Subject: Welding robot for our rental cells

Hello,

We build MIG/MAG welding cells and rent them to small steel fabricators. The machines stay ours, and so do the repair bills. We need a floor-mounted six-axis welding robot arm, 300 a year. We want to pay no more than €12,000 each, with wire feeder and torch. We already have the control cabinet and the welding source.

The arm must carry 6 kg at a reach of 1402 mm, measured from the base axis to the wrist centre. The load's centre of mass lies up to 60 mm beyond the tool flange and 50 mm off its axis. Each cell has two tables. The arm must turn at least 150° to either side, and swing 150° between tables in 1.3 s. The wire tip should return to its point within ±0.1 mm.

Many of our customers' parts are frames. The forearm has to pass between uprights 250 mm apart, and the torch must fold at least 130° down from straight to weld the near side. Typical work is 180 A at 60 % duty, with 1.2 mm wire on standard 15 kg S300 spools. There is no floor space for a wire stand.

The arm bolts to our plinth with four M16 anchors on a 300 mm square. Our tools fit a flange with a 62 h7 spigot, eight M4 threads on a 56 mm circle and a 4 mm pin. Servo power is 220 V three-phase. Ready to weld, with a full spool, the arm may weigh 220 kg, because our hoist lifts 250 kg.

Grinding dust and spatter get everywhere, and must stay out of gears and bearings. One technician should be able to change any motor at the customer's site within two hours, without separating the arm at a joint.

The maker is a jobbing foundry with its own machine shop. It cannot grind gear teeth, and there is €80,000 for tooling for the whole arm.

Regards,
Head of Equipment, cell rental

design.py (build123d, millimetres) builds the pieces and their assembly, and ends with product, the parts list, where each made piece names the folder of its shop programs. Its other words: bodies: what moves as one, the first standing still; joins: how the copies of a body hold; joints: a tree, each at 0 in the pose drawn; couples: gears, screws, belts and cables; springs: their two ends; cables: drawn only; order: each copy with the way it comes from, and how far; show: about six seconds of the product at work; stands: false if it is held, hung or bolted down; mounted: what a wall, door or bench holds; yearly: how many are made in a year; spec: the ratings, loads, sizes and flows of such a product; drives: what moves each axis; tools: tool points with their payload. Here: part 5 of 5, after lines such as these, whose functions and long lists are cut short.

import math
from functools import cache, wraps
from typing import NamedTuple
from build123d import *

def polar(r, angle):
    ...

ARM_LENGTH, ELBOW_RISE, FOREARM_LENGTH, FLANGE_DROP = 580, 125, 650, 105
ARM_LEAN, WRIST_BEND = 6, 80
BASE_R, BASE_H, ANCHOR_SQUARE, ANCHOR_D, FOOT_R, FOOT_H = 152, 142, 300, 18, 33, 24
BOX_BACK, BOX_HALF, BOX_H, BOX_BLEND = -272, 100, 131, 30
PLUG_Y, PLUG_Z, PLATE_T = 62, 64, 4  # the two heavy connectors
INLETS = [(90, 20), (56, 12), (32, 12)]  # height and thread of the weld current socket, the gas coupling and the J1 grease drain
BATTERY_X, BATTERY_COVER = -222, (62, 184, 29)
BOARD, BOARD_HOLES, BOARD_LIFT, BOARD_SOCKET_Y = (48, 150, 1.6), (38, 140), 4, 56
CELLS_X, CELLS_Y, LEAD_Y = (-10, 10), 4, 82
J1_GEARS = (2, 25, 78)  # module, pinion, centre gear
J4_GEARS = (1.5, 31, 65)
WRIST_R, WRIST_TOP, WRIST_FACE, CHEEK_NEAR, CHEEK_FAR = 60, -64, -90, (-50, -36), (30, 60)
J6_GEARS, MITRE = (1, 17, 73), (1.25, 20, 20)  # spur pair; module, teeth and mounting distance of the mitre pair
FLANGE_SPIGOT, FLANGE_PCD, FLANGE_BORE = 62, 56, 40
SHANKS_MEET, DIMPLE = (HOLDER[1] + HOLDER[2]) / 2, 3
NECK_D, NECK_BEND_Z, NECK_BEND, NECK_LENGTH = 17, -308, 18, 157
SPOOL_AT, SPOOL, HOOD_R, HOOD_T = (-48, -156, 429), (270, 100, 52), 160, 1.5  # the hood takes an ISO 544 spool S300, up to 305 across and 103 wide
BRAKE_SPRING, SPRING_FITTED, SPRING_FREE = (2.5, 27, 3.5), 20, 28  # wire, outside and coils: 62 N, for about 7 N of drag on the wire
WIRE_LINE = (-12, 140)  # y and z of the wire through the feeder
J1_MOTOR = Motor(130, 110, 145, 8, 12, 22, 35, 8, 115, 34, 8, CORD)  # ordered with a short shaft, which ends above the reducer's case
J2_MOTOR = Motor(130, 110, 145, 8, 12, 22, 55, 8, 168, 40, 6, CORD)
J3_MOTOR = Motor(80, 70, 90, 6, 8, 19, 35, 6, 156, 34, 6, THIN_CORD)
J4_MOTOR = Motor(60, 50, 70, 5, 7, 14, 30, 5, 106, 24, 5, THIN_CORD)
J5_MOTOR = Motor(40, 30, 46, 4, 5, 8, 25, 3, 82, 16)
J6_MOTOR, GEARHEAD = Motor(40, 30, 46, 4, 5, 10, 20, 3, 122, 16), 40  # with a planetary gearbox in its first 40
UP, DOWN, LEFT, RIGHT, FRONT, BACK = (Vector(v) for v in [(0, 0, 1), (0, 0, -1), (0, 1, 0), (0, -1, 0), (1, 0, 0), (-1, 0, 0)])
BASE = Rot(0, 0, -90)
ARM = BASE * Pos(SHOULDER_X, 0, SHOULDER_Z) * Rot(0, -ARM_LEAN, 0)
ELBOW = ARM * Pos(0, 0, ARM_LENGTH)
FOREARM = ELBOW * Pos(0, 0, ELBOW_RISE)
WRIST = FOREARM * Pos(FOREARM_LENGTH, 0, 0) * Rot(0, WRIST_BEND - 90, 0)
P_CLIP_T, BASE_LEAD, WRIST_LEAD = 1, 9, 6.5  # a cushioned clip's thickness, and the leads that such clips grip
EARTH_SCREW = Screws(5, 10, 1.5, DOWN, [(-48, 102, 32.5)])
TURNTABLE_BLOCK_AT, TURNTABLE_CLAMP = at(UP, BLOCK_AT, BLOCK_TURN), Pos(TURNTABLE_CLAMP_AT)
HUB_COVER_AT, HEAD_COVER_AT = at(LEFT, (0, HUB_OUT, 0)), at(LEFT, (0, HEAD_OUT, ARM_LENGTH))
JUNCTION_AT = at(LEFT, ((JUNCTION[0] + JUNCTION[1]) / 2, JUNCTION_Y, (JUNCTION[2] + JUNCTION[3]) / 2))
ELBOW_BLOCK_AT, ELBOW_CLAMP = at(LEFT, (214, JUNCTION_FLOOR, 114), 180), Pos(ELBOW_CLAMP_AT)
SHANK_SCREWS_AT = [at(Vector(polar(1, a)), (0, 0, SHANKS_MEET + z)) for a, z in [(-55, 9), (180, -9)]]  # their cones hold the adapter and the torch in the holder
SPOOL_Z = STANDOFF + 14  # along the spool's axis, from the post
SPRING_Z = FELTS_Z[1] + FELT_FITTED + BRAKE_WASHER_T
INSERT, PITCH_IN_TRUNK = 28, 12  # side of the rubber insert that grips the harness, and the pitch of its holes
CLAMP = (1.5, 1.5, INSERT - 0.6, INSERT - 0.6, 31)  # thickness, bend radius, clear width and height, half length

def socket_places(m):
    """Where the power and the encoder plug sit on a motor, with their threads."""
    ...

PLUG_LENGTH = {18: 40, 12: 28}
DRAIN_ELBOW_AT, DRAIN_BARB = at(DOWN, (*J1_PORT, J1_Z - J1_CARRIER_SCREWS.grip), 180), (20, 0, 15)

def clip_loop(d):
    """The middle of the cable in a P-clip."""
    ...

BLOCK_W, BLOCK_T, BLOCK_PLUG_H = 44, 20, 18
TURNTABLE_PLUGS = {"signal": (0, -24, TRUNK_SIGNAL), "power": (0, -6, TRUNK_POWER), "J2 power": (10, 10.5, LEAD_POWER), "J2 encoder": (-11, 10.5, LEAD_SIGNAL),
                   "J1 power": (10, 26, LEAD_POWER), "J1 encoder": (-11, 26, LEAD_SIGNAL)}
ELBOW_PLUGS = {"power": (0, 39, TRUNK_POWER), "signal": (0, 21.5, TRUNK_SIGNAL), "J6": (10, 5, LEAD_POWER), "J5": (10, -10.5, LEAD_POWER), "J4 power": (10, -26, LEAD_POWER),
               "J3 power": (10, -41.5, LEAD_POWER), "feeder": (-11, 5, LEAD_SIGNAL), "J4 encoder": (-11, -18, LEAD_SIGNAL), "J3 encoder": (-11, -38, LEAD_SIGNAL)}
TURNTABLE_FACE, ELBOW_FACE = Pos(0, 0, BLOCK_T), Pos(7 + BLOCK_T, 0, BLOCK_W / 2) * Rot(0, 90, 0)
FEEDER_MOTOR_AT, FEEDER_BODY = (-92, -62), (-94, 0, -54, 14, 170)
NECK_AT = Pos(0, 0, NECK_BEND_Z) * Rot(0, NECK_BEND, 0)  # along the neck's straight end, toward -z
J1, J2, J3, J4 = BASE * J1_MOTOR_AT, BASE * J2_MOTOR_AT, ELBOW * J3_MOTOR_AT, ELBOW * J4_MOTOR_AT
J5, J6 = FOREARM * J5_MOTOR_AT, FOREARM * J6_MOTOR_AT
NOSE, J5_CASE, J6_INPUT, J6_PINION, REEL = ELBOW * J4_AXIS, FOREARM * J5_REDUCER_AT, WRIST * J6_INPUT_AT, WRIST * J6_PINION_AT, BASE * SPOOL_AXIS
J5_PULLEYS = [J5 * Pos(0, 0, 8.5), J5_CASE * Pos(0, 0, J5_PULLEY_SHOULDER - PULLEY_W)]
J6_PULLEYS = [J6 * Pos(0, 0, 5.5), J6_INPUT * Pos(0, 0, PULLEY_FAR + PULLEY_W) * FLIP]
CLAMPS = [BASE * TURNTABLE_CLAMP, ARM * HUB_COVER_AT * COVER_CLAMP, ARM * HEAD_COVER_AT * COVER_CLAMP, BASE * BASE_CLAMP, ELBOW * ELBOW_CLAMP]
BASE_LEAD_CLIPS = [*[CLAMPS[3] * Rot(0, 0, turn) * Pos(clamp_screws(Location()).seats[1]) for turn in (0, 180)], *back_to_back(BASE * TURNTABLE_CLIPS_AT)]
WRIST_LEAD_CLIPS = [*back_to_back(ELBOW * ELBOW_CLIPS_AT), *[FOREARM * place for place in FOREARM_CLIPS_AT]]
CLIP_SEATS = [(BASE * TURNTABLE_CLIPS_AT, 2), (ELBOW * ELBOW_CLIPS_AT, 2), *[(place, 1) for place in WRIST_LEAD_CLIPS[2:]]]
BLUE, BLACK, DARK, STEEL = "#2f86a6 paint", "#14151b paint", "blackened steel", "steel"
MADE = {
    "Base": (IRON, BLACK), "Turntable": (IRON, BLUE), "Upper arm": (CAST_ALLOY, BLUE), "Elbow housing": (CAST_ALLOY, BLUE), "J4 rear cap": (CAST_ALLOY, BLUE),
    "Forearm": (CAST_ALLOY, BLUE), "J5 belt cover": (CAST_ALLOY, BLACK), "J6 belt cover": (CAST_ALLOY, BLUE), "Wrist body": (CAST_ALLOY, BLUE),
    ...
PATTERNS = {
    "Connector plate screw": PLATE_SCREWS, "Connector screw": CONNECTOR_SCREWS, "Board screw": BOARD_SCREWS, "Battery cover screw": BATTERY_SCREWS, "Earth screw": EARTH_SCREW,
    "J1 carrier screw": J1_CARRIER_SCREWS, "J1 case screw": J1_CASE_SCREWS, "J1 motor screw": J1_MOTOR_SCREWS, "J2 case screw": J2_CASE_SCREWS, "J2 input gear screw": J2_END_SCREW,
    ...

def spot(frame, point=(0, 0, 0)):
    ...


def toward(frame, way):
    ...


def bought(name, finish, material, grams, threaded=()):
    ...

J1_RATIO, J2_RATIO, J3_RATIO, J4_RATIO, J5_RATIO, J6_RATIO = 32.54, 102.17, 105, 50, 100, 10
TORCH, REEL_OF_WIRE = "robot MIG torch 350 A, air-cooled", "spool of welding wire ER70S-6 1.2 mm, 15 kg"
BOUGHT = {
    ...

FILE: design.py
    "Spool": bought(REEL_OF_WIRE, "#14151b plastic", "PS", 650), "Wire coil": bought(REEL_OF_WIRE, "#3a2a22 paint", STEEL, 15000),
    "Torch body": bought(TORCH, "black plastic", "PA6", 330), "Neck clamp": bought(TORCH, "brass", "brass", 200), "Torch neck": bought(TORCH, "chrome", "copper", 300),
    "Nozzle insulator": bought(TORCH, "white plastic", "PTFE", 4), "Gas nozzle": bought(TORCH, "chrome", "copper", 32), "Contact tip": bought(TORCH, "copper", "copper", 16),
}


def copies(*names):
    """A name without a number stands for all screws of its pattern, or for its only copy."""
    counts = {name: len(p.seats) for name, p in PATTERNS.items()}
    return [c for n in names for c in ([n] if n.rsplit("-", 1)[-1].isdigit() else [f"{n}-{k + 1}" for k in range(counts.get(n, 1))])]


def some(name, first, last):
    return [f"{name}-{k}" for k in range(first, last + 1)]


def stator(axis):
    return [f"{axis} motor", f"{axis} brake", f"{axis} encoder"]


TORCH_PARTS = ["Torch body", "Neck clamp", "Torch neck", "Nozzle insulator", "Gas nozzle", "Contact tip"]
J2_WASHERS, J3_WASHERS = some("Carrier washer", 1, 12), some("Carrier washer", 13, 18)
BODIES = {
    "base": copies("Base"),
    "turntable": copies(
        "Turntable", "J1 reducer case", "J1 case O-ring", "J1 case screw", "J1 tube seal", "J1 bearing outer ring", "J1 stop pin", "J1 stop sleeve", *stator("J1"), "J1 motor screw",
        "J2 reducer case", "J2 case O-ring", "J2 case screw", *stator("J2"), "J2 motor screw", *some("Motor O-ring", 1, 2), *some("Grease plug", 1, 2), "J2 buffer", "Post stud", "Buffer post", "J2 rear buffer",
        "Turntable block", "Turntable block screw", "Harness clamp-1", "Harness insert-1", "Clamp screw", *some("P-clip", 3, 4), "Clip screw-1", *some("Power plug", 1, 2), *some("Small plug", 1, 2),
        "Spool post", "Post screw", "Spool standoff", "Hood dish", "Hood band", "Spool spindle", "Spindle screw", *some("Brake felt", 1, 2), "Brake washer", "Brake spring", "Spring washer", "Brake screw"),
    "upper arm": copies(
        "Upper arm", "J2 reducer carrier", "J2 carrier O-ring", "J2 carrier screw", "J3 reducer carrier", "J3 carrier O-ring", "J3 carrier screw", *some("Carrier dowel", 2, 3), *J2_WASHERS, *J3_WASHERS,
        *some("Grease plug", 3, 4), *some("Knock-out plug", 1, 6), "Hub cover", "Hub cover screw", "Head cover", "Head cover screw", "J3 buffer", "J3 buffer bush", "J3 buffer screw",
        *some("Harness clamp", 2, 3), *some("Harness insert", 2, 3), *some("Clamp screw", 3, 6)),
    "elbow": copies(
        "Elbow housing", "J3 reducer case", "J3 case O-ring", "J3 case screw", *stator("J3"), "J3 motor O-ring", "J3 motor screw", *some("Grease plug", 5, 6), "J4 grease plug", "J4 circular spline",
        "J4 case O-ring", "J4 case screw", "J4 rear cap", "J4 cap dowel", "J4 cap diamond pin", "J4 cap screw", "J4 tube seal", *stator("J4"), "J4 motor O-ring", "J4 motor screw", "Junction block", "Elbow block screw",
        "Junction lid", "Junction lid screw", "Feeder bracket", "Feeder bracket screw", "Wire feeder", "Feeder screw", *some("Power plug", 3, 4), *some("Small plug", 3, 4),
        "Harness clamp-5", "Harness insert-5", *some("Clamp screw", 9, 10), *some("Wrist lead clip", 1, 2), "Clip screw-2"),
    "forearm": copies(
        "Forearm", "J4 ring", "J4 stop pin", "Forearm dowel", "J4 cable tube", *some("J4 tube bush", 1, 2), "J4 flexspline", "J4 output screw", "Forearm screw", "Belly plate", "Belly plate screw", *some("Motor plate", 1, 2),
        *some("Motor plate screw", 1, 8), *stator("J5"), "J5 motor screw", "J5 belt", "J5 circular spline", "J5 input bearing outer ring", "J5 case screw", "J5 belt cover", "J5 cover screw", *stator("J6"), "J6 motor screw",
        "J6 belt", "J6 belt cover", "J6 cover screw", "J5 bearing outer ring", *some("Wrist lead clip", 3, 4), *some("Clip screw", 3, 4)),
    "wrist": copies(
        "Wrist body", "J5 flexspline", "J5 tail bearing outer ring", "J5 dowel", "J5 output screw", "Sealing cap", "J5 trunnion", "J5 bearing inner ring", "Trunnion screw", *some("Input bearing outer ring", 1, 2),
        *some("Pinion bearing outer ring", 1, 2), "J6 bearing sleeve", "Sleeve set screw", *some("Wrist grease plug", 1, 2), "J6 hub seal", "J6 bearing outer ring", "J6 cap O-ring",
        "J6 bearing cap", "J6 cap screw", "J6 seal"),
    "flange": copies(
        "Tool flange", "J6 bearing inner ring", "J6 ring gear", "Ring gear screw", "Wrist cable sleeve", "Flange pin", "Torch mount", "Tool screw", "Torch adapter", "Adapter pin", "Torch pin",
        "Adapter screw", "Torch holder", "Holder screw", *some("Shank screw", 1, 2), *TORCH_PARTS),
    "J1 input": copies("J1 centre gear", "J1 bearing inner ring"), "J1 rotor": copies("J1 rotor", "J1 pinion", "Pinion set screw-1", "J1 pinion washer", "J1 pinion screw"),
    "J2 rotor": copies("J2 rotor", "J2 input gear", "J2 input gear screw"), "J3 rotor": copies("J3 rotor", "J3 input gear", "J3 input gear screw"),
    "J4 input": copies("J4 wave generator", "J4 gear", "J4 gear screw"), "J4 rotor": copies("J4 rotor", "J4 pinion", "Pinion set screw-2", "J4 pinion washer", "J4 pinion screw"),
    "J5 input": copies("J5 wave generator", "J5 input bearing inner ring", "J5 tail bearing inner ring", "J5 pulley-2", "Pulley set screw-2"),
    "J5 rotor": copies("J5 rotor", "J5 pulley-1", "Pulley set screw-1"),
    "J6 pinion": copies("J6 pinion shaft", "Mitre gear-2", "Mitre set screw-2", "Mitre shim-2", "J6 key-2", *some("Pinion bearing inner ring", 1, 2)),
    "J6 input": copies("J6 input shaft", "Mitre gear-1", "Mitre set screw-1", "Mitre shim-1", "J6 key-1", *some("Input bearing inner ring", 1, 2), "J6 pulley spacer", "J6 key-3", "J6 shaft pulley", "Pulley set screw-4"),
    "J6 carrier": copies("J6 planet carrier", "J6 motor pulley", "Pulley set screw-3"), "J6 rotor": copies("J6 rotor"),
    "spool": copies("Spool hub", "Spool", "Wire coil", "Spool retainer"),
}


def hinge(name, parent, child, frame, way=UP, **more):
    return {"name": name, "type": "hinge", "on": parent, "moves": child, "at": spot(frame), "axis": toward(frame, way), **more}


def couple(follows, drive, ratio, follower, driver, **more):
    return {"follows": follows, "drive": drive, **({"ratio": ratio} if ratio else {}), "between": copies(follower, driver), **more}


def put(names, frame=None, way=UP, travel=60, **more):
    names = [names] if isinstance(names, str) else names
    step = {"put": names if names[0][0] == "@" else copies(*names)}
    return {**step, **({"from": toward(frame, way), "travel": travel} if frame else {}), **more}


def drive_in(name, frame, names=None):
    return put(names or name, frame, PATTERNS[name].way, PATTERNS[name].length + 25)


def group(name, *steps):
    return {"group": name, "steps": list(steps)}


def motor(axis, *more):
    return put([*stator(axis), f"{axis} rotor", *more])


def bearing(name, k=1):
    return [f"{name} inner ring-{k}", f"{name} outer ring-{k}"]


def clamped(k, *more):
    """A harness clamp over its insert."""
    place = CLAMPS[k - 1]
    return [put(f"Harness insert-{k}", place, UP, 30), put(f"Harness clamp-{k}", place, UP, 35), *more, put(some("Clamp screw", 2 * k - 1, 2 * k), place, UP, 35)]


def clipped(k, *clips):
    """P-clips round their leads, and their screw."""
    place = CLIP_SEATS[k - 1][0]
    return [*[put(clip, place, UP, 15) for clip in clips], put(f"Clip screw-{k}", place, UP, 30)]


ORDER = [
    put("Base"), *clamped(4, put(some("P-clip", 1, 2), BASE, DOWN, 40)), put(["J1 tube O-ring", "J1 carrier O-ring"], BASE, UP, 100), put("J1 cable tube", BASE, UP, 100),
    put("Earth lug", BASE, DOWN, 40), drive_in("Earth screw", BASE), put("Grommet", BASE, UP, 15),
    group("J1 reducer", put(["J1 reducer case", "J1 reducer carrier", "J1 centre gear"]), put(bearing("J1 bearing"), BASE, UP, 20), put("J1 case O-ring", BASE, UP),
          put("Carrier dowel-1", BASE, DOWN, 20)),
    group("turntable", put("Turntable"), put("J1 tube seal", BASE, DOWN, 90), put("J1 stop pin", BASE, DOWN), put("J1 stop sleeve", BASE, DOWN, 30), put("@J1 reducer", BASE, DOWN, 70),
          drive_in("J1 case screw", BASE)),
    put("@turntable", BASE, UP, 150), drive_in("J1 carrier screw", BASE), put("Drain elbow", BASE, DOWN, 45),
    group("J1 motor", motor("J1"), put("Motor O-ring-1", J1), put("J1 pinion", J1), put("J1 pinion washer", J1, UP, 15), drive_in("J1 pinion screw", J1),
          put("Pinion set screw-1", J1, FRONT, 20)),
    put("@J1 motor", BASE, UP, 140), drive_in("J1 motor screw", BASE),
    group("J2 reducer", put(["J2 reducer case", "J2 reducer carrier"]), put("J2 case O-ring", BASE, RIGHT), put("Carrier dowel-2", BASE, LEFT, 20)),
    put("@J2 reducer", BASE, LEFT), drive_in("J2 case screw", BASE),
    group("J2 motor", motor("J2"), put("Motor O-ring-2", J2, UP, 70), put("J2 input gear", J2), drive_in("J2 input gear screw", J2)), put("@J2 motor", BASE, RIGHT, 120), drive_in("J2 motor screw", BASE),
    put("Grease plug-1", BASE, UP, 80), put("Grease plug-2", BASE, RIGHT, 20),
    put("Turntable block", BASE, UP, 30), drive_in("Turntable block screw", BASE),
    *clamped(1), *clipped(1, "P-clip-3", "P-clip-4"), put("Post stud", BASE, UP, 25), put("Buffer post", BASE, UP, 25), put(["J2 buffer", "J2 rear buffer"], BASE, UP, 20),
    put(["Power plug-1", "Small plug-1"], J1, LEFT, 15), put(["Power plug-2", "Small plug-2"], J2, LEFT, 15),
    group("upper arm", put("Upper arm"), put(["J2 carrier O-ring", "J3 carrier O-ring"], ARM, RIGHT, 50), put(some("Knock-out plug", 1, 6), ARM, LEFT, 45)),
    put("@upper arm", BASE, LEFT), put(J2_WASHERS, ARM, LEFT, 40), drive_in("J2 carrier screw", ARM), put(some("Grease plug", 3, 4), ARM, LEFT, 45),
    put(["J3 buffer", "J3 buffer bush"], ARM, RIGHT, 20), drive_in("J3 buffer screw", ARM),

    # The pinion's mitre shim is picked by gauge from the cartridge's shoulder; turning the cartridge does not change that height
    group("J6 pinion", put("J6 pinion shaft"), put(bearing("Pinion bearing", 2), J6_PINION, DOWN, 70), put("J6 bearing sleeve", J6_PINION, DOWN, 70), put(bearing("Pinion bearing", 1), J6_PINION, DOWN, 30),
          put("Mitre shim-2", J6_PINION, DOWN, 20), put("J6 key-2", J6_PINION, FRONT, 10)),
    group("flange", put("Tool flange"), put(bearing("J6 bearing"), WRIST, UP, 20), put("Wrist cable sleeve", WRIST, UP), put("J6 ring gear", WRIST, UP, 30), drive_in("Ring gear screw", WRIST), put("Flange pin", WRIST, DOWN, 20)),
    group("wrist", put("Wrist body"), put("J5 dowel", WRIST, RIGHT, 15), put("J6 hub seal", WRIST, DOWN, 35), put(some("Wrist grease plug", 1, 2), WRIST, BACK, 15)),
    group("J6 cap", put("J6 bearing cap"), put("J6 seal", WRIST, DOWN, 20), put("J6 cap O-ring", WRIST, UP, 10)),
    group("J5 motor", motor("J5"), put("Motor plate-1", J5, UP, 40), drive_in("J5 motor screw", J5), put("J5 pulley-1", J5, UP, 30), put("Pulley set screw-1", J5_PULLEYS[0], FRONT, 20)),
    group("J6 motor", motor("J6", "J6 planet carrier"), put("Motor plate-2", J6, UP, 40), drive_in("J6 motor screw", J6), put("J6 motor pulley", J6, UP, 30), put("Pulley set screw-3", J6_PULLEYS[0], FRONT, 20)),
    group("J4 ring", put("J4 ring"), put("J4 stop pin", NOSE, DOWN, 20), put("Forearm dowel", NOSE, UP, 20), put("J4 cable tube", NOSE, UP, 140), put("J4 tube bush-2", NOSE, UP, 35)),
    group("J4 motor", motor("J4"), put("J4 motor O-ring", J4), put("J4 pinion", J4, UP, 40), put("J4 pinion washer", J4, UP, 15), drive_in("J4 pinion screw", J4),
          put("Pinion set screw-2", J4, FRONT, 20)),
    group("J4 cap", put("J4 rear cap"), put("J4 tube seal", NOSE, UP, 20), put("Grease plug-6", NOSE, DOWN, 20)),
    group("J3 reducer", put(["J3 reducer case", "J3 reducer carrier"]), put("J3 case O-ring", ELBOW, RIGHT), put("Carrier dowel-3", ELBOW, LEFT, 20)),
    group("J3 motor", motor("J3"), put("J3 motor O-ring", J3), put("J3 input gear", J3), drive_in("J3 input gear screw", J3)),
    group("feeder", put("Feeder bracket"), put("Wire feeder", ELBOW, UP, 20), drive_in("Feeder screw", ELBOW)),
    # The spur pair is set first: with the flange in place the cartridge is turned until the pair just runs free, and is locked
    group("forearm",
          put("Forearm"), put("@wrist", FOREARM, FRONT, 130),
          put(["J5 circular spline", "J5 flexspline", "J5 wave generator", *bearing("J5 input bearing"), *bearing("J5 tail bearing")], FOREARM, RIGHT, 40), drive_in("J5 case screw", J5_CASE),
          drive_in("J5 output screw", WRIST), put("Sealing cap", WRIST, RIGHT, 10), put("@J6 pinion", WRIST, DOWN, 100),
          put("Mitre gear-2", path=[toward(WRIST, UP * 12), toward(WRIST, LEFT * 55)]), put("Mitre set screw-2", WRIST, LEFT, 40),
          put("@flange", WRIST, DOWN, 40), put("@J6 cap", WRIST, DOWN, 25), drive_in("J6 cap screw", WRIST), put("Sleeve set screw", WRIST, BACK, 30)),
    # Only then is the pinion shaft's place gauged from the cheek's face, and the input's mitre shim picked to follow it
    # Each input bearing is pressed by its inner ring while the shaft stands on the anvil; the trunnion slips over the first before the second goes on
    group("J5 trunnion", put("J5 trunnion"), put(bearing("J5 bearing"), J6_INPUT, DOWN, 30)),
    group("J6 input", put("J6 input shaft"), put(bearing("Input bearing", 1), J6_INPUT, DOWN, 25), put("Mitre shim-1", J6_INPUT, DOWN, 20), put("J6 key-1", J6_INPUT, FRONT, 10),
          put("Mitre gear-1", J6_INPUT, DOWN, 20), put("Mitre set screw-1", J6_INPUT, BACK, 10), put("@J5 trunnion", J6_INPUT, UP, 50), put(bearing("Input bearing", 2), J6_INPUT, UP, 25)),
    group("arm",
          put("@forearm"), put("@J6 input", WRIST, LEFT, 40), drive_in("Trunnion screw", WRIST), put("J6 pulley spacer", WRIST, LEFT, 25), put("J6 key-3", J6_INPUT, FRONT, 10),
          put("J6 shaft pulley", WRIST, LEFT, 25), put("Pulley set screw-4", J6_PULLEYS[1], FRONT, 25),
          put("J5 pulley-2", FOREARM, RIGHT, 25), put("Pulley set screw-2", J5_PULLEYS[1], FRONT, 20),
          put("@J5 motor", FOREARM, RIGHT, 120), put(some("Motor plate screw", 1, 4), FOREARM, RIGHT, 30), put("J5 belt", in_place="wound"),
          put("@J6 motor", FOREARM, LEFT, 160), put(some("Motor plate screw", 5, 8), FOREARM, LEFT, 30), put("J6 belt", in_place="wound"),
          put("@J4 ring", NOSE, DOWN, 20), drive_in("Forearm screw", NOSE), put(["J4 circular spline", "J4 flexspline", "J4 wave generator"], NOSE, DOWN, 130), drive_in("J4 output screw", NOSE),
          put("J4 case O-ring", NOSE, DOWN, 90), put("Elbow housing", NOSE, DOWN, 130), drive_in("J4 case screw", NOSE), put("J4 gear", NOSE, DOWN), drive_in("J4 gear screw", NOSE),
          put(["J4 cap dowel", "J4 cap diamond pin"], NOSE, DOWN, 20), put("@J4 cap", NOSE, DOWN, 40), drive_in("J4 cap screw", ELBOW), put("@J4 motor", NOSE, DOWN, 130), drive_in("J4 motor screw", ELBOW),
          put("J4 grease plug", ELBOW, RIGHT, 25), put("J4 tube bush-1", NOSE, DOWN, 35),
          *clipped(2, "Wrist lead clip-1", "Wrist lead clip-2"), *clipped(3, "Wrist lead clip-3"), *clipped(4, "Wrist lead clip-4"),
          put("@J3 reducer", ELBOW, LEFT), drive_in("J3 case screw", ELBOW), put("@J3 motor", ELBOW, RIGHT, 90), drive_in("J3 motor screw", ELBOW), put("Grease plug-5", ELBOW, RIGHT, 20),
          put("Junction block", ELBOW, LEFT, 70), drive_in("Elbow block screw", ELBOW), put(["Power plug-3", "Small plug-3"], J3, LEFT, 15), put(["Power plug-4", "Small plug-4"], J4, LEFT, 12), *clamped(5)),
    put("@arm", ARM, RIGHT, 40), put(J3_WASHERS, ARM, LEFT, 45), drive_in("J3 carrier screw", ARM),

    put("Hub cover", ARM, LEFT, 20), drive_in("Hub cover screw", ARM * HUB_COVER_AT), put("Head cover", ARM, LEFT, 20), drive_in("Head cover screw", ARM * HEAD_COVER_AT),
    *clamped(2), *clamped(3), put("Junction lid", ELBOW, LEFT, 20), drive_in("Junction lid screw", ELBOW * JUNCTION_AT),
    put("Belly plate", FOREARM, DOWN, 10), drive_in("Belly plate screw", FOREARM), put("J5 belt cover", FOREARM, RIGHT, 40), drive_in("J5 cover screw", FOREARM),
    put("J6 belt cover", FOREARM, LEFT, 40), drive_in("J6 cover screw", FOREARM),
    group("connector plate", put("Connector plate"), put(["Heavy connector", "Encoder connector"], BASE, BACK, 30), drive_in("Connector screw", BASE),
          put(["Weld socket", "Gas coupling", "Grease drain"], BASE, BACK, 30), put(["Weld socket nut", "Gas coupling nut", "Grease drain nut"], BASE, FRONT, 25)),
    put("@connector plate", BASE, BACK, 30), drive_in("Connector plate screw", BASE),
    put(some("Board spacer", 1, 4), BASE, UP, 10), put("Battery board", BASE, UP, 10), drive_in("Board screw", BASE), put("Battery cover", BASE, UP, 35), drive_in("Battery cover screw", BASE),

    put("@feeder", ELBOW, BACK, 150), drive_in("Feeder bracket screw", ELBOW),
    group("adapter", put("Torch adapter"), put("Adapter pin", WRIST, UP, 15), put("Torch pin", WRIST, DOWN, 15)),
    put("Torch mount", WRIST, DOWN, 20), drive_in("Tool screw", WRIST), put("@adapter", WRIST, DOWN, 20), drive_in("Adapter screw", WRIST), put("Torch holder", WRIST, DOWN, 30), put(TORCH_PARTS, WRIST, DOWN, 30),
    *[put(f"Shank screw-{k}", WRIST * place, UP, 15) for k, place in enumerate(SHANK_SCREWS_AT, 1)], drive_in("Holder screw", WRIST),
    group("hood", put("Hood dish"), put("Hood band", REEL, UP, 20)),
    put("Spool post", BASE, UP, 10), drive_in("Post screw", BASE), put("Spool standoff", REEL, UP, 20), put("@hood", REEL, UP, 20), put("Spool spindle", REEL, UP, 120), drive_in("Spindle screw", BASE),
    put("Brake felt-1", REEL, UP, 120), put("Spool hub", REEL, UP, 120), put("Brake felt-2", REEL, UP, 50), put("Brake washer", REEL, UP, 50), put("Brake spring", REEL, UP, 50),
    put("Spring washer", REEL, UP, 30), drive_in("Brake screw", REEL), put(["Spool", "Wire coil"], REEL, UP, 130), put("Spool retainer", REEL, UP, 20),
]


def via(body, frame, point, way):
    return [body, spot(frame, point), toward(frame, Vector(way).normalized())]


def strand(route, across, up):
    """One cable of a bundle. A route's rows are body, frame, point, heading, and the way across the bundle."""
    offset = lambda way, side: Vector(side) * across + Vector(way).cross(Vector(side)).normalized() * up
    return [via(body, frame, Vector(point) + offset(way, side), way) for body, frame, point, way, side in route]


def from_plug(body, motor_frame, m, k):
    place, d = socket_places(m)[k]
    return via(body, motor_frame * place, (0, 0, PLUG_LENGTH[d]), UP)


def cable(d, *through, finish="black rubber"):
    return {"d": d, "finish": finish, "through": list(through)}


def in_clamp(body, k, way=RIGHT):
    """The two rows of a route at the ends of a clamp's insert."""
    return [(body, CLAMPS[k - 1], way * end + UP * CLAMP[3] / 2, way, BACK) for end in (-10, 10)]


# The main harness, four cables in a square, from under the base's deck to the elbow's shelf. It is gripped on both sides of each joint,
# and hangs in a loop at J2 and at J3 that is long enough for the ends of their ranges
TRUNK = [
    ("base", BASE, (-165, 0, 22), FRONT, LEFT), *in_clamp("base", 4), ("base", BASE, (-45, 0, 18), FRONT, LEFT), ("base", BASE, (-13, 0, 31), (1, 0, 1), LEFT), ("base", BASE, (0, 0, 63), UP, LEFT),
    ("turntable", BASE, (0, 0, 195), UP, (-0.6, 0.8, 0)), ("turntable", BASE, (33, 19, 250), (1, 0.6, 0.5), (-0.5, 0.85, 0)), ("turntable", BASE, (73, 49, 257), (0.9, 1, -0.1), (-0.75, 0.65, 0)),
    *in_clamp("turntable", 1, LEFT),
    ("turntable", BASE, (51, 183, 260), (-0.6, 1, 0.7), (-0.8, -0.55, 0.1)), ("turntable", BASE, (49, 214, 307), (0.5, 0.3, 1), (-0.75, -0.35, 0.5)),
    ("upper arm", ARM, (-43, 192, -72), (1, -0.8, 0.2), (-0.45, -0.35, 0.8)),
    *in_clamp("upper arm", 2),
    ("upper arm", ARM, (0, 170, 115), UP, BACK), ("upper arm", ARM, (0, 148, 192), (0, -0.5, 1), BACK), ("upper arm", ARM, (0, 132, 280), (0, 0.1, 1), BACK),
    ("upper arm", ARM, (0, 186, 405), (0, 0.75, 1), BACK), ("upper arm", ARM, (0, 230, 490), UP, BACK),
    *in_clamp("upper arm", 3),
    ("upper arm", ARM, (0, 222, ARM_LENGTH + 40.5), (0, 1.2, 1), BACK), ("upper arm", ARM, (1, 236.5, ARM_LENGTH + 71.5), UP, BACK), ("elbow", ELBOW, (3, 214.5, 107), (0, -2, 1), BACK),
    ("elbow", ELBOW, (6, 166, 126), RIGHT, BACK), ("elbow", ELBOW, (8, 135.5, 112), (0, -1, -1.2), BACK),
    *in_clamp("elbow", 5),
]
CONNECTOR_BACK, INLET_BACK = BOX_BACK - PLATE_T + 14, BOX_BACK - PLATE_T + 20


def trunk(d, start, across, up, *end, **more):
    return cable(d, via("base", BASE, start, FRONT), *strand(TRUNK, across * PITCH_IN_TRUNK / 2, up * PITCH_IN_TRUNK / 2), *end, **more)


def in_elbow(*way):
    return [via("elbow", ELBOW, *w) for w in way]


def at_block(plug, way=DOWN):
    """Through the junction box's window to a plug of the elbow's block, or the other way."""
    x, y, _ = ELBOW_PLUGS[plug]
    return [via("elbow", ELBOW * ELBOW_BLOCK_AT * ELBOW_FACE, (x, y, BLOCK_PLUG_H + z), way) for z in (22, 0)][::-int(way.Z)]


def at_turntable_block(plug):
    x, y, _ = TURNTABLE_PLUGS[plug]
    return via("turntable", BASE * TURNTABLE_BLOCK_AT * TURNTABLE_FACE, (x, y, BLOCK_PLUG_H), DOWN)


def in_clip(body, place, d, way):
    """The two points of a lead at the ends of a P-clip."""
    return [via(body, place, clip_loop(d) + way * end, way) for end in (-7, 7)]


def base_lead(side, plug, *bend):
    """Power or encoder signals of J1 and J2, from their connector to the turntable's block; clipped on both sides of J1."""
    k = side < 0
    return cable(BASE_LEAD, via("base", BASE, (CONNECTOR_BACK, side * PLUG_Y, PLUG_Z - 20), FRONT), via("base", BASE, (-162, side * 30, 24), FRONT),
                 *in_clip("base", BASE_LEAD_CLIPS[1 - k], BASE_LEAD, LEFT * side), via("base", BASE, (-46, side * 18, 18), FRONT), via("base", BASE, (-6, side * 17, 58), UP),
                 via("turntable", BASE, (-6, side * 17, 232), UP), *in_clip("turntable", BASE_LEAD_CLIPS[2 + k], BASE_LEAD, LEFT * side), via("turntable", BASE, *bend), at_turntable_block(plug))


def j2_lead(d, k, y, low, plug):
    """Hangs in a loop under the J2 motor, and runs back along the upright's wall."""
    return cable(d, from_plug("turntable", J2, J2_MOTOR, k), via("turntable", BASE, (146, y + 30, low), (-0.3, 1, 0)), via("turntable", BASE, (100, -86 - 12 * k, 308), BACK),
                 via("turntable", BASE, (-40, -92 - 10 * k, 326), (-1, 0, 0.2)), via("turntable", BASE, (-102 - 16 * k, -60 - 12 * k, 334), (-1, 1, -0.6)), at_turntable_block(plug))


def elbow_lead(d, start, plug, *way):
    """From a plug on the elbow, past the feeder's shelf to the block."""
    return cable(d, start, *in_elbow(*way), *at_block(plug))


def wrist_lead(side, motor_frame, m, plug, to_clip=(), loop=()):
    """Power, brake and encoder of a wrist motor in one jacket, through the bushes of the J4 tube; clipped on both sides of J4."""
    k = side < 0
    return cable(WRIST_LEAD, *at_block(plug, UP), *in_elbow(*to_clip), *in_clip("elbow", WRIST_LEAD_CLIPS[k], WRIST_LEAD, LEFT * side), via("elbow", ELBOW, (132, 5 * side, ELBOW_RISE + 8), FRONT),
                 via("forearm", FOREARM, (275, 5 * side, 8), FRONT), via("forearm", FOREARM, (325, 16 * side, -4), (1, 0.2 * side, -0.4)),
                 *in_clip("forearm", WRIST_LEAD_CLIPS[2 + k], WRIST_LEAD, RIGHT * side), *[via("forearm", FOREARM, *w) for w in loop], via("forearm", motor_frame, (20, 0, -m.body - m.cap / 2), BACK))


# Rails, all but the weld current from the cabinet through the two heavy connectors:
#   motor phases, 3 x 220 V from six drives: J1 5 A (15 peak) and J2 7.5 A (23) on 1.25 mm2 to the turntable's block; J3 4.2 A (13) on 0.75 mm2, J4 1.5 A (4.5), J5 and J6 0.9 A (2.8) on 0.5 mm2
#     to the elbow's block; each phase of J1 to J3 has two poles of the connector and the block. Every rail has its fuse or breaker in the cabinet
#   brakes, 24 V 2.9 A in all, a pair in each motor's power lead and one return from each block, switched by the cabinet's brake relays; the cabinet's stop button cuts the drives' contactor and drops all brakes
#   encoders, 5 V 0.9 A in all and an RS-485 pair each, on which each also reports its motor's thermal protector; standby 3.6 V 0.3 mA from the battery board's two fused cells, through the signal connector
#   wire feeder, 24 V 3.5 A and its gas valve, from the welder through the elbow's block; the torch's collision switch, by a pair in the torch cable, the feeder's lead and the encoders' cable
#   weld current, 215 A at 60 % duty and 315 A at 25 % on 35 mm2, by its own socket and cable to the feeder's insulated wire drive, and in the torch cable to the torch; the laminate mount,
#     which no screw or pin bridges, insulates adapter and torch from the flange
#   earth, from the power connector to the screw under the base's deck, and by a core in each power lead to each motor's frame
# Poles in use, power and signal: the connectors 39 and 38, the turntable's block 15 and 12, the elbow's 24 and 26
CABLES = [
    trunk(11, (CONNECTOR_BACK, PLUG_Y, PLUG_Z), 1, -1, *in_elbow(((35, 33, 137), (1, -0.2, 1)), ((94, 91, 173), (0.2, 1, -0.3))), *at_block("power")),  # J3 to J6 and feeder power
    trunk(10, (CONNECTOR_BACK, -PLUG_Y, PLUG_Z), -1, -1, *in_elbow(((49, 37, 135), (1, 0, 0.9)), ((96, 90, 162), (0.2, 1, -0.3))), *at_block("signal")),  # J3 to J6 encoders
    trunk(11, (INLET_BACK, 0, INLETS[0][0]), 1, 1, *in_elbow(((-28, FEEDER_BODY[3], 104), RIGHT))),  # weld current
    trunk(10, (INLET_BACK, 0, INLETS[1][0]), -1, 1, *in_elbow(((-12, FEEDER_BODY[3], 100), RIGHT))),  # shielding gas
    base_lead(1, "power", (-107, -57, 303), (-1, -0.4, -1)), base_lead(-1, "signal", (-98, -76, 302), (-1, -0.1, -1)),
    cable(3.5, via("base", BASE, (CONNECTOR_BACK, PLUG_Y + 10, PLUG_Z - 28), FRONT), via("base", BASE, (-168, 35, 11), FRONT), via("base", BASE, (-108, 36, 12), (1, 0.2, 0.1)),
          via("base", BASE, Vector(EARTH_SCREW.seats[0]) + (0, -15, -0.7), LEFT), finish="green plastic"),  # earth
    cable(8, via("base", BASE * DRAIN_ELBOW_AT, DRAIN_BARB, FRONT), via("base", BASE, (-112, -29, 12), BACK), via("base", BASE, (-182, -29, 13), BACK),
          via("base", BASE, (INLET_BACK, 0, INLETS[2][0]), BACK)),  # J1 grease drain
    cable(7, from_plug("turntable", J1, J1_MOTOR, 0), via("turntable", BASE, (-172, 6, 297), (0.3, -0.8, 1)), via("turntable", BASE, (-147, -19, 310), (1, -0.6, -0.3)), at_turntable_block("J1 power")),
    cable(5, from_plug("turntable", J1, J1_MOTOR, 1), via("turntable", BASE, (-144, -4, 326), (0, -1, 0)), at_turntable_block("J1 encoder")),
    j2_lead(7, 0, -150, 296, "J2 power"), j2_lead(5, 1, -188, 304, "J2 encoder"),

    elbow_lead(7, from_plug("elbow", J3, J3_MOTOR, 0), "J3 power", ((-123, -40, 21), (0, 1, 0.6)), ((-60, 30, 56), (1, 0.1, 0)), ((40, 43, 75), (1, 0.4, 0.5)), ((85, 129, 97), (1, 0.6, -0.6))),
    elbow_lead(5, from_plug("elbow", J3, J3_MOTOR, 1), "J3 encoder", ((-135, -60, 20), (0, 1, 0.4)), ((-66, 16, 66), (1, 0.2, 0)), ((29, 38, 84), (1, 0.6, 0.4)), ((62, 106, 90), (0.5, 1, -0.2))),
    elbow_lead(6, from_plug("elbow", J4, J4_MOTOR, 0), "J4 power", ((59, -46, 18), (0.5, 1, -0.2)), ((89, 25, 63), (0.3, 1, 1)), ((95, 119, 108), (1, 0.9, -0.5))),
    elbow_lead(5, from_plug("elbow", J4, J4_MOTOR, 1), "J4 encoder", ((30, -45, 46), (0.4, 1, -0.2)), ((71, 24, 80), (0.5, 1, 0.5)), ((85, 95, 94), (0.3, 1, -0.1))),
    elbow_lead(6, via("elbow", ELBOW, (-20, FEEDER_BODY[3], 140), LEFT), "feeder", ((50, 104, 130), (1, 0.6, -0.1))),  # feeder motor and gas valve
    wrist_lead(1, J5, J5_MOTOR, "J5", loop=[*[((383 + x, 20, 5 + z), (-z, 0, x)) for x, z in (polar(23, a) for a in (-45, 0, 45, 90))], ((366, 20, 35), (-1, 0, 1))]),
    wrist_lead(-1, J6, J6_MOTOR, "J6", to_clip=[((108, 87, 130), (-0.5, -1, 0.5))]),
    cable(4, via("base", BASE, (BATTERY_X, BOARD_SOCKET_Y, BOX_H + BOARD_LIFT + BOARD[2] + 6), (0, 0.5, 1)), via("base", BASE, (BATTERY_X, LEAD_Y, BOX_H - 4), DOWN), via("base", BASE, (BATTERY_X, 40, 96), RIGHT),
          via("base", BASE, (CONNECTOR_BACK, -PLUG_Y, PLUG_Z + 22), BACK)),  # encoder standby
    # The torch cable bows up in the fork: it is as long as the straight wrist needs, and keeps a radius of 48 with the wrist folded
    cable(16, via("elbow", ELBOW, (FEEDER_BODY[1] + 16, *WIRE_LINE), FRONT), via("elbow", ELBOW, (132, 0, ELBOW_RISE - 5), FRONT), via("forearm", FOREARM, (275, 0, -5), FRONT),
          via("forearm", FOREARM, (430, 0, 12), (1, 0, 0.2)), via("forearm", FOREARM, (582, 0, 36), FRONT), via("wrist", WRIST, (0, 0, WRIST_TOP), DOWN), via("flange", WRIST, (0, 0, SHANKS_MEET - 1), DOWN)),
    # The liner hangs in a round loop, as wide as the spool's core, and meets the coil on a tangent
    cable(6, via("elbow", ELBOW, (-128, *WIRE_LINE), BACK), via("turntable", BASE, (-341, -86, 958), (-0.15, -0.4, -1)), via("turntable", BASE, (-300, -233, 611), (0.15, -0.25, -1)),
          via("turntable", BASE, (-293, -267, 419), (-0.05, -0.2, -1)), via("turntable", BASE, (-360, -256, 347), (-1, 0.35, -0.1)), via("turntable", BASE, (-430, -225, 403), (-0.15, 0.2, 1)),
          via("turntable", BASE, (-368, -232, 486), (1, -0.4, 0.15)), via("turntable", BASE, (-231, -273, 485), (1, 0.2, -0.2)),
          via("turntable", BASE, (SPOOL_AT[0] - 126, SPOOL_AT[1] - SPOOL_Z - SPOOL[1] / 2, SPOOL_AT[2] - 11), (0.1, 0.05, -1))),  # wire in its liner
]

product = {
    "name": "RB1006A-138 six-axis arc welding robot",
    "yearly": 300,
    "pieces": {**{name: {"folder": name.lower().replace(" ", "_"), "material": material, "finish": finish} for name, (material, finish) in MADE.items()}, **BOUGHT},
    "bodies": BODIES,
    "joints": [
        hinge("J1", "base", "turntable", BASE, range=[-170, 170]),
        hinge("J2", "turntable", "upper arm", ARM, LEFT, range=[ARM_LEAN - 90, ARM_LEAN + 90]),  # 90 either way from upright; a buffer is met at 108 forward and at 91 back
        hinge("J3", "upper arm", "elbow", ELBOW, LEFT, range=[-90, 80]),  # the controller counts the other way, -80 to +90 with the forearm rising
        hinge("J4", "elbow", "forearm", FOREARM, FRONT, range=[-100, 100]),
        hinge("J5", "forearm", "wrist", WRIST, LEFT, range=[-80 - WRIST_BEND, 150 - WRIST_BEND]),  # 80 up and 150 down from straight
        hinge("J6", "wrist", "flange", WRIST, DOWN, range=[-220, 220]),
        hinge("J1 input", "turntable", "J1 input", BASE), hinge("J1 rotor", "turntable", "J1 rotor", J1, DOWN),
        hinge("J2 rotor", "turntable", "J2 rotor", J2), hinge("J3 rotor", "elbow", "J3 rotor", J3),
        hinge("J4 input", "elbow", "J4 input", NOSE), hinge("J4 rotor", "elbow", "J4 rotor", J4),
        hinge("J5 input", "forearm", "J5 input", J5_CASE), hinge("J5 rotor", "forearm", "J5 rotor", J5, DOWN),
        hinge("J6 pinion", "wrist", "J6 pinion", J6_PINION), hinge("J6 input", "wrist", "J6 input", J6_INPUT),
        hinge("J6 carrier", "forearm", "J6 carrier", J6), hinge("J6 rotor", "forearm", "J6 rotor", J6),
        hinge("spool", "turntable", "spool", REEL, holds_by=["Brake felt-2", "Spool hub-1"]),
    ],
    "joins": [[*copies(a, b), how] for a, b, how in [
        ("J1 stop pin", "Turntable", "press"), ("J1 tube seal", "Turntable", "press"), ("J4 tube seal", "J4 rear cap", "press"), ("J6 seal", "J6 bearing cap", "press"),
        ("J4 stop pin", "J4 ring", "press"), ("J4 cable tube", "J4 ring", "press"), *[(f"J4 tube bush-{k}", "J4 cable tube", "press") for k in (1, 2)], ("Sealing cap", "Wrist body", "press"), ("Grommet", "Base", "press"),
        ("J5 bearing inner ring", "J5 trunnion", "press"), ("J1 bearing inner ring", "J1 centre gear", "press"), ("J1 stop sleeve", "J1 stop pin", "press"), ("J6 hub seal", "Wrist body", "press"),
        *[(f"Carrier dowel-{k}", f"J{k} reducer carrier", "press") for k in (1, 2, 3)], ("J4 cap dowel", "Elbow housing", "press"), ("J4 cap diamond pin", "Elbow housing", "press"),
        ("Forearm dowel", "J4 ring", "press"), ("J5 dowel", "Wrist body", "press"), ("Adapter pin", "Torch adapter", "press"), ("Torch pin", "Torch adapter", "press"),
        *[(f"{name} bearing inner ring-{k}", shaft, "press") for name, shaft in [("Input", "J6 input shaft"), ("Pinion", "J6 pinion shaft")] for k in (1, 2)],
        ("Torch holder", "Torch adapter", "clamp"), ("Torch holder", "Torch body", "clamp"), ("Hood band", "Hood dish", "weld")]],  # TIG, stitched
    "couples": [
        couple("J1 input", "J1", -J1_RATIO, "J1 centre gear", "J1 reducer carrier", unit=True), couple("J1 rotor", "J1 input", -J1_GEARS[2] / J1_GEARS[1], "J1 pinion", "J1 centre gear"),
        couple("J2 rotor", "J2", J2_RATIO, "J2 input gear", "J2 reducer carrier", unit=True), couple("J3 rotor", "J3", -J3_RATIO, "J3 input gear", "J3 reducer carrier", unit=True),
        couple("J4 input", "J4", -J4_RATIO, "J4 wave generator", "J4 flexspline", unit=True), couple("J4 rotor", "J4 input", -J4_GEARS[2] / J4_GEARS[1], "J4 pinion", "J4 gear"),
        couple("J5 input", "J5", -J5_RATIO, "J5 wave generator", "J5 flexspline", unit=True), couple("J5 rotor", "J5 input", None, "J5 pulley-1", "J5 pulley-2", belt="J5 belt-1"),
        couple("J6 pinion", "J6", -J6_GEARS[2] / J6_GEARS[1], "J6 pinion shaft", "J6 ring gear"), couple("J6 input", "J6 pinion", -1, "Mitre gear-1", "Mitre gear-2"),
        # The J6 belt runs on the forearm and its driven shaft in the wrist, so a turn of J5 also turns J6, which the controller takes out; the couple has J6's share alone
        couple("J6 carrier", "J6 input", None, "J6 motor pulley", "J6 shaft pulley", belt="J6 belt-1"), couple("J6 rotor", "J6 carrier", J6_RATIO, "J6 rotor", "J6 planet carrier", unit=True),
    ],
    # At these speeds the motors of J1 to J3 turn at 3000 rpm and those of the wrist at up to 5200, both within their top speeds. J3 is rated by its reducer, and J6 by its mitre pair;
    # the drives' current limits keep both to these peaks
    "drives": [{"joint": axis, "by": copies(f"{axis} motor", f"{axis} rotor"), "rated": rated, "peak": peak, "speed": speed, "brake": True, **({"with": "J5"} if axis == "J6" else {})}
               for axis, rated, peak, speed in [("J1", 390, 1100, 171), ("J2", 585, 1500, 171), ("J3", 167, 412, 171), ("J4", 46, 140, 294), ("J5", 22, 57, 206), ("J6", 7, 14, 520)]],
    "springs": [{"copy": "Brake spring-1", "from": ["turntable", spot(REEL, (0, 0, SPRING_Z))], "to": ["turntable", spot(REEL, (0, 0, SPRING_Z + SPRING_FITTED))]}],
    "tools": [{"on": "Tool flange-1", "at": spot(WRIST, (0, 0, -FLANGE_DROP)), "payload_kg": 6}],
    "cables": CABLES,
    "order": ORDER,
    "stands": False,
    "mounted": ["Base-1"],
    "show": [{"move": {"J1": -40, "J2": 30, "J3": 5, "J5": -25, "J6": -110}, "seconds": 1.5}, {"move": {"J1": 40, "J4": 30, "J6": 110}, "seconds": 3, "steady": True},
             {"move": {"J1": 0, "J2": 0, "J3": 0, "J4": 0, "J5": 0, "J6": 0}, "seconds": 1.5}],
    "spec": {"grams": 183000, "volts": 220,
             # The gas comes from the base's coupling by hose, feeder valve and torch cable; this flow is its last part, in the torch
             "flows": [{"of": "argon", "bar": 0.2, "in": spot(WRIST, (0, 0, SHANKS_MEET - 3)), "out": spot(WRIST * NECK_AT, (5.5, 0, 3 - NECK_LENGTH)), "bore": 1.5}],
             "mates": [["Base-1", f"holes {ANCHOR_SQUARE}"], ["Tool flange-1", f"PCD {FLANGE_PCD}"]]},
}
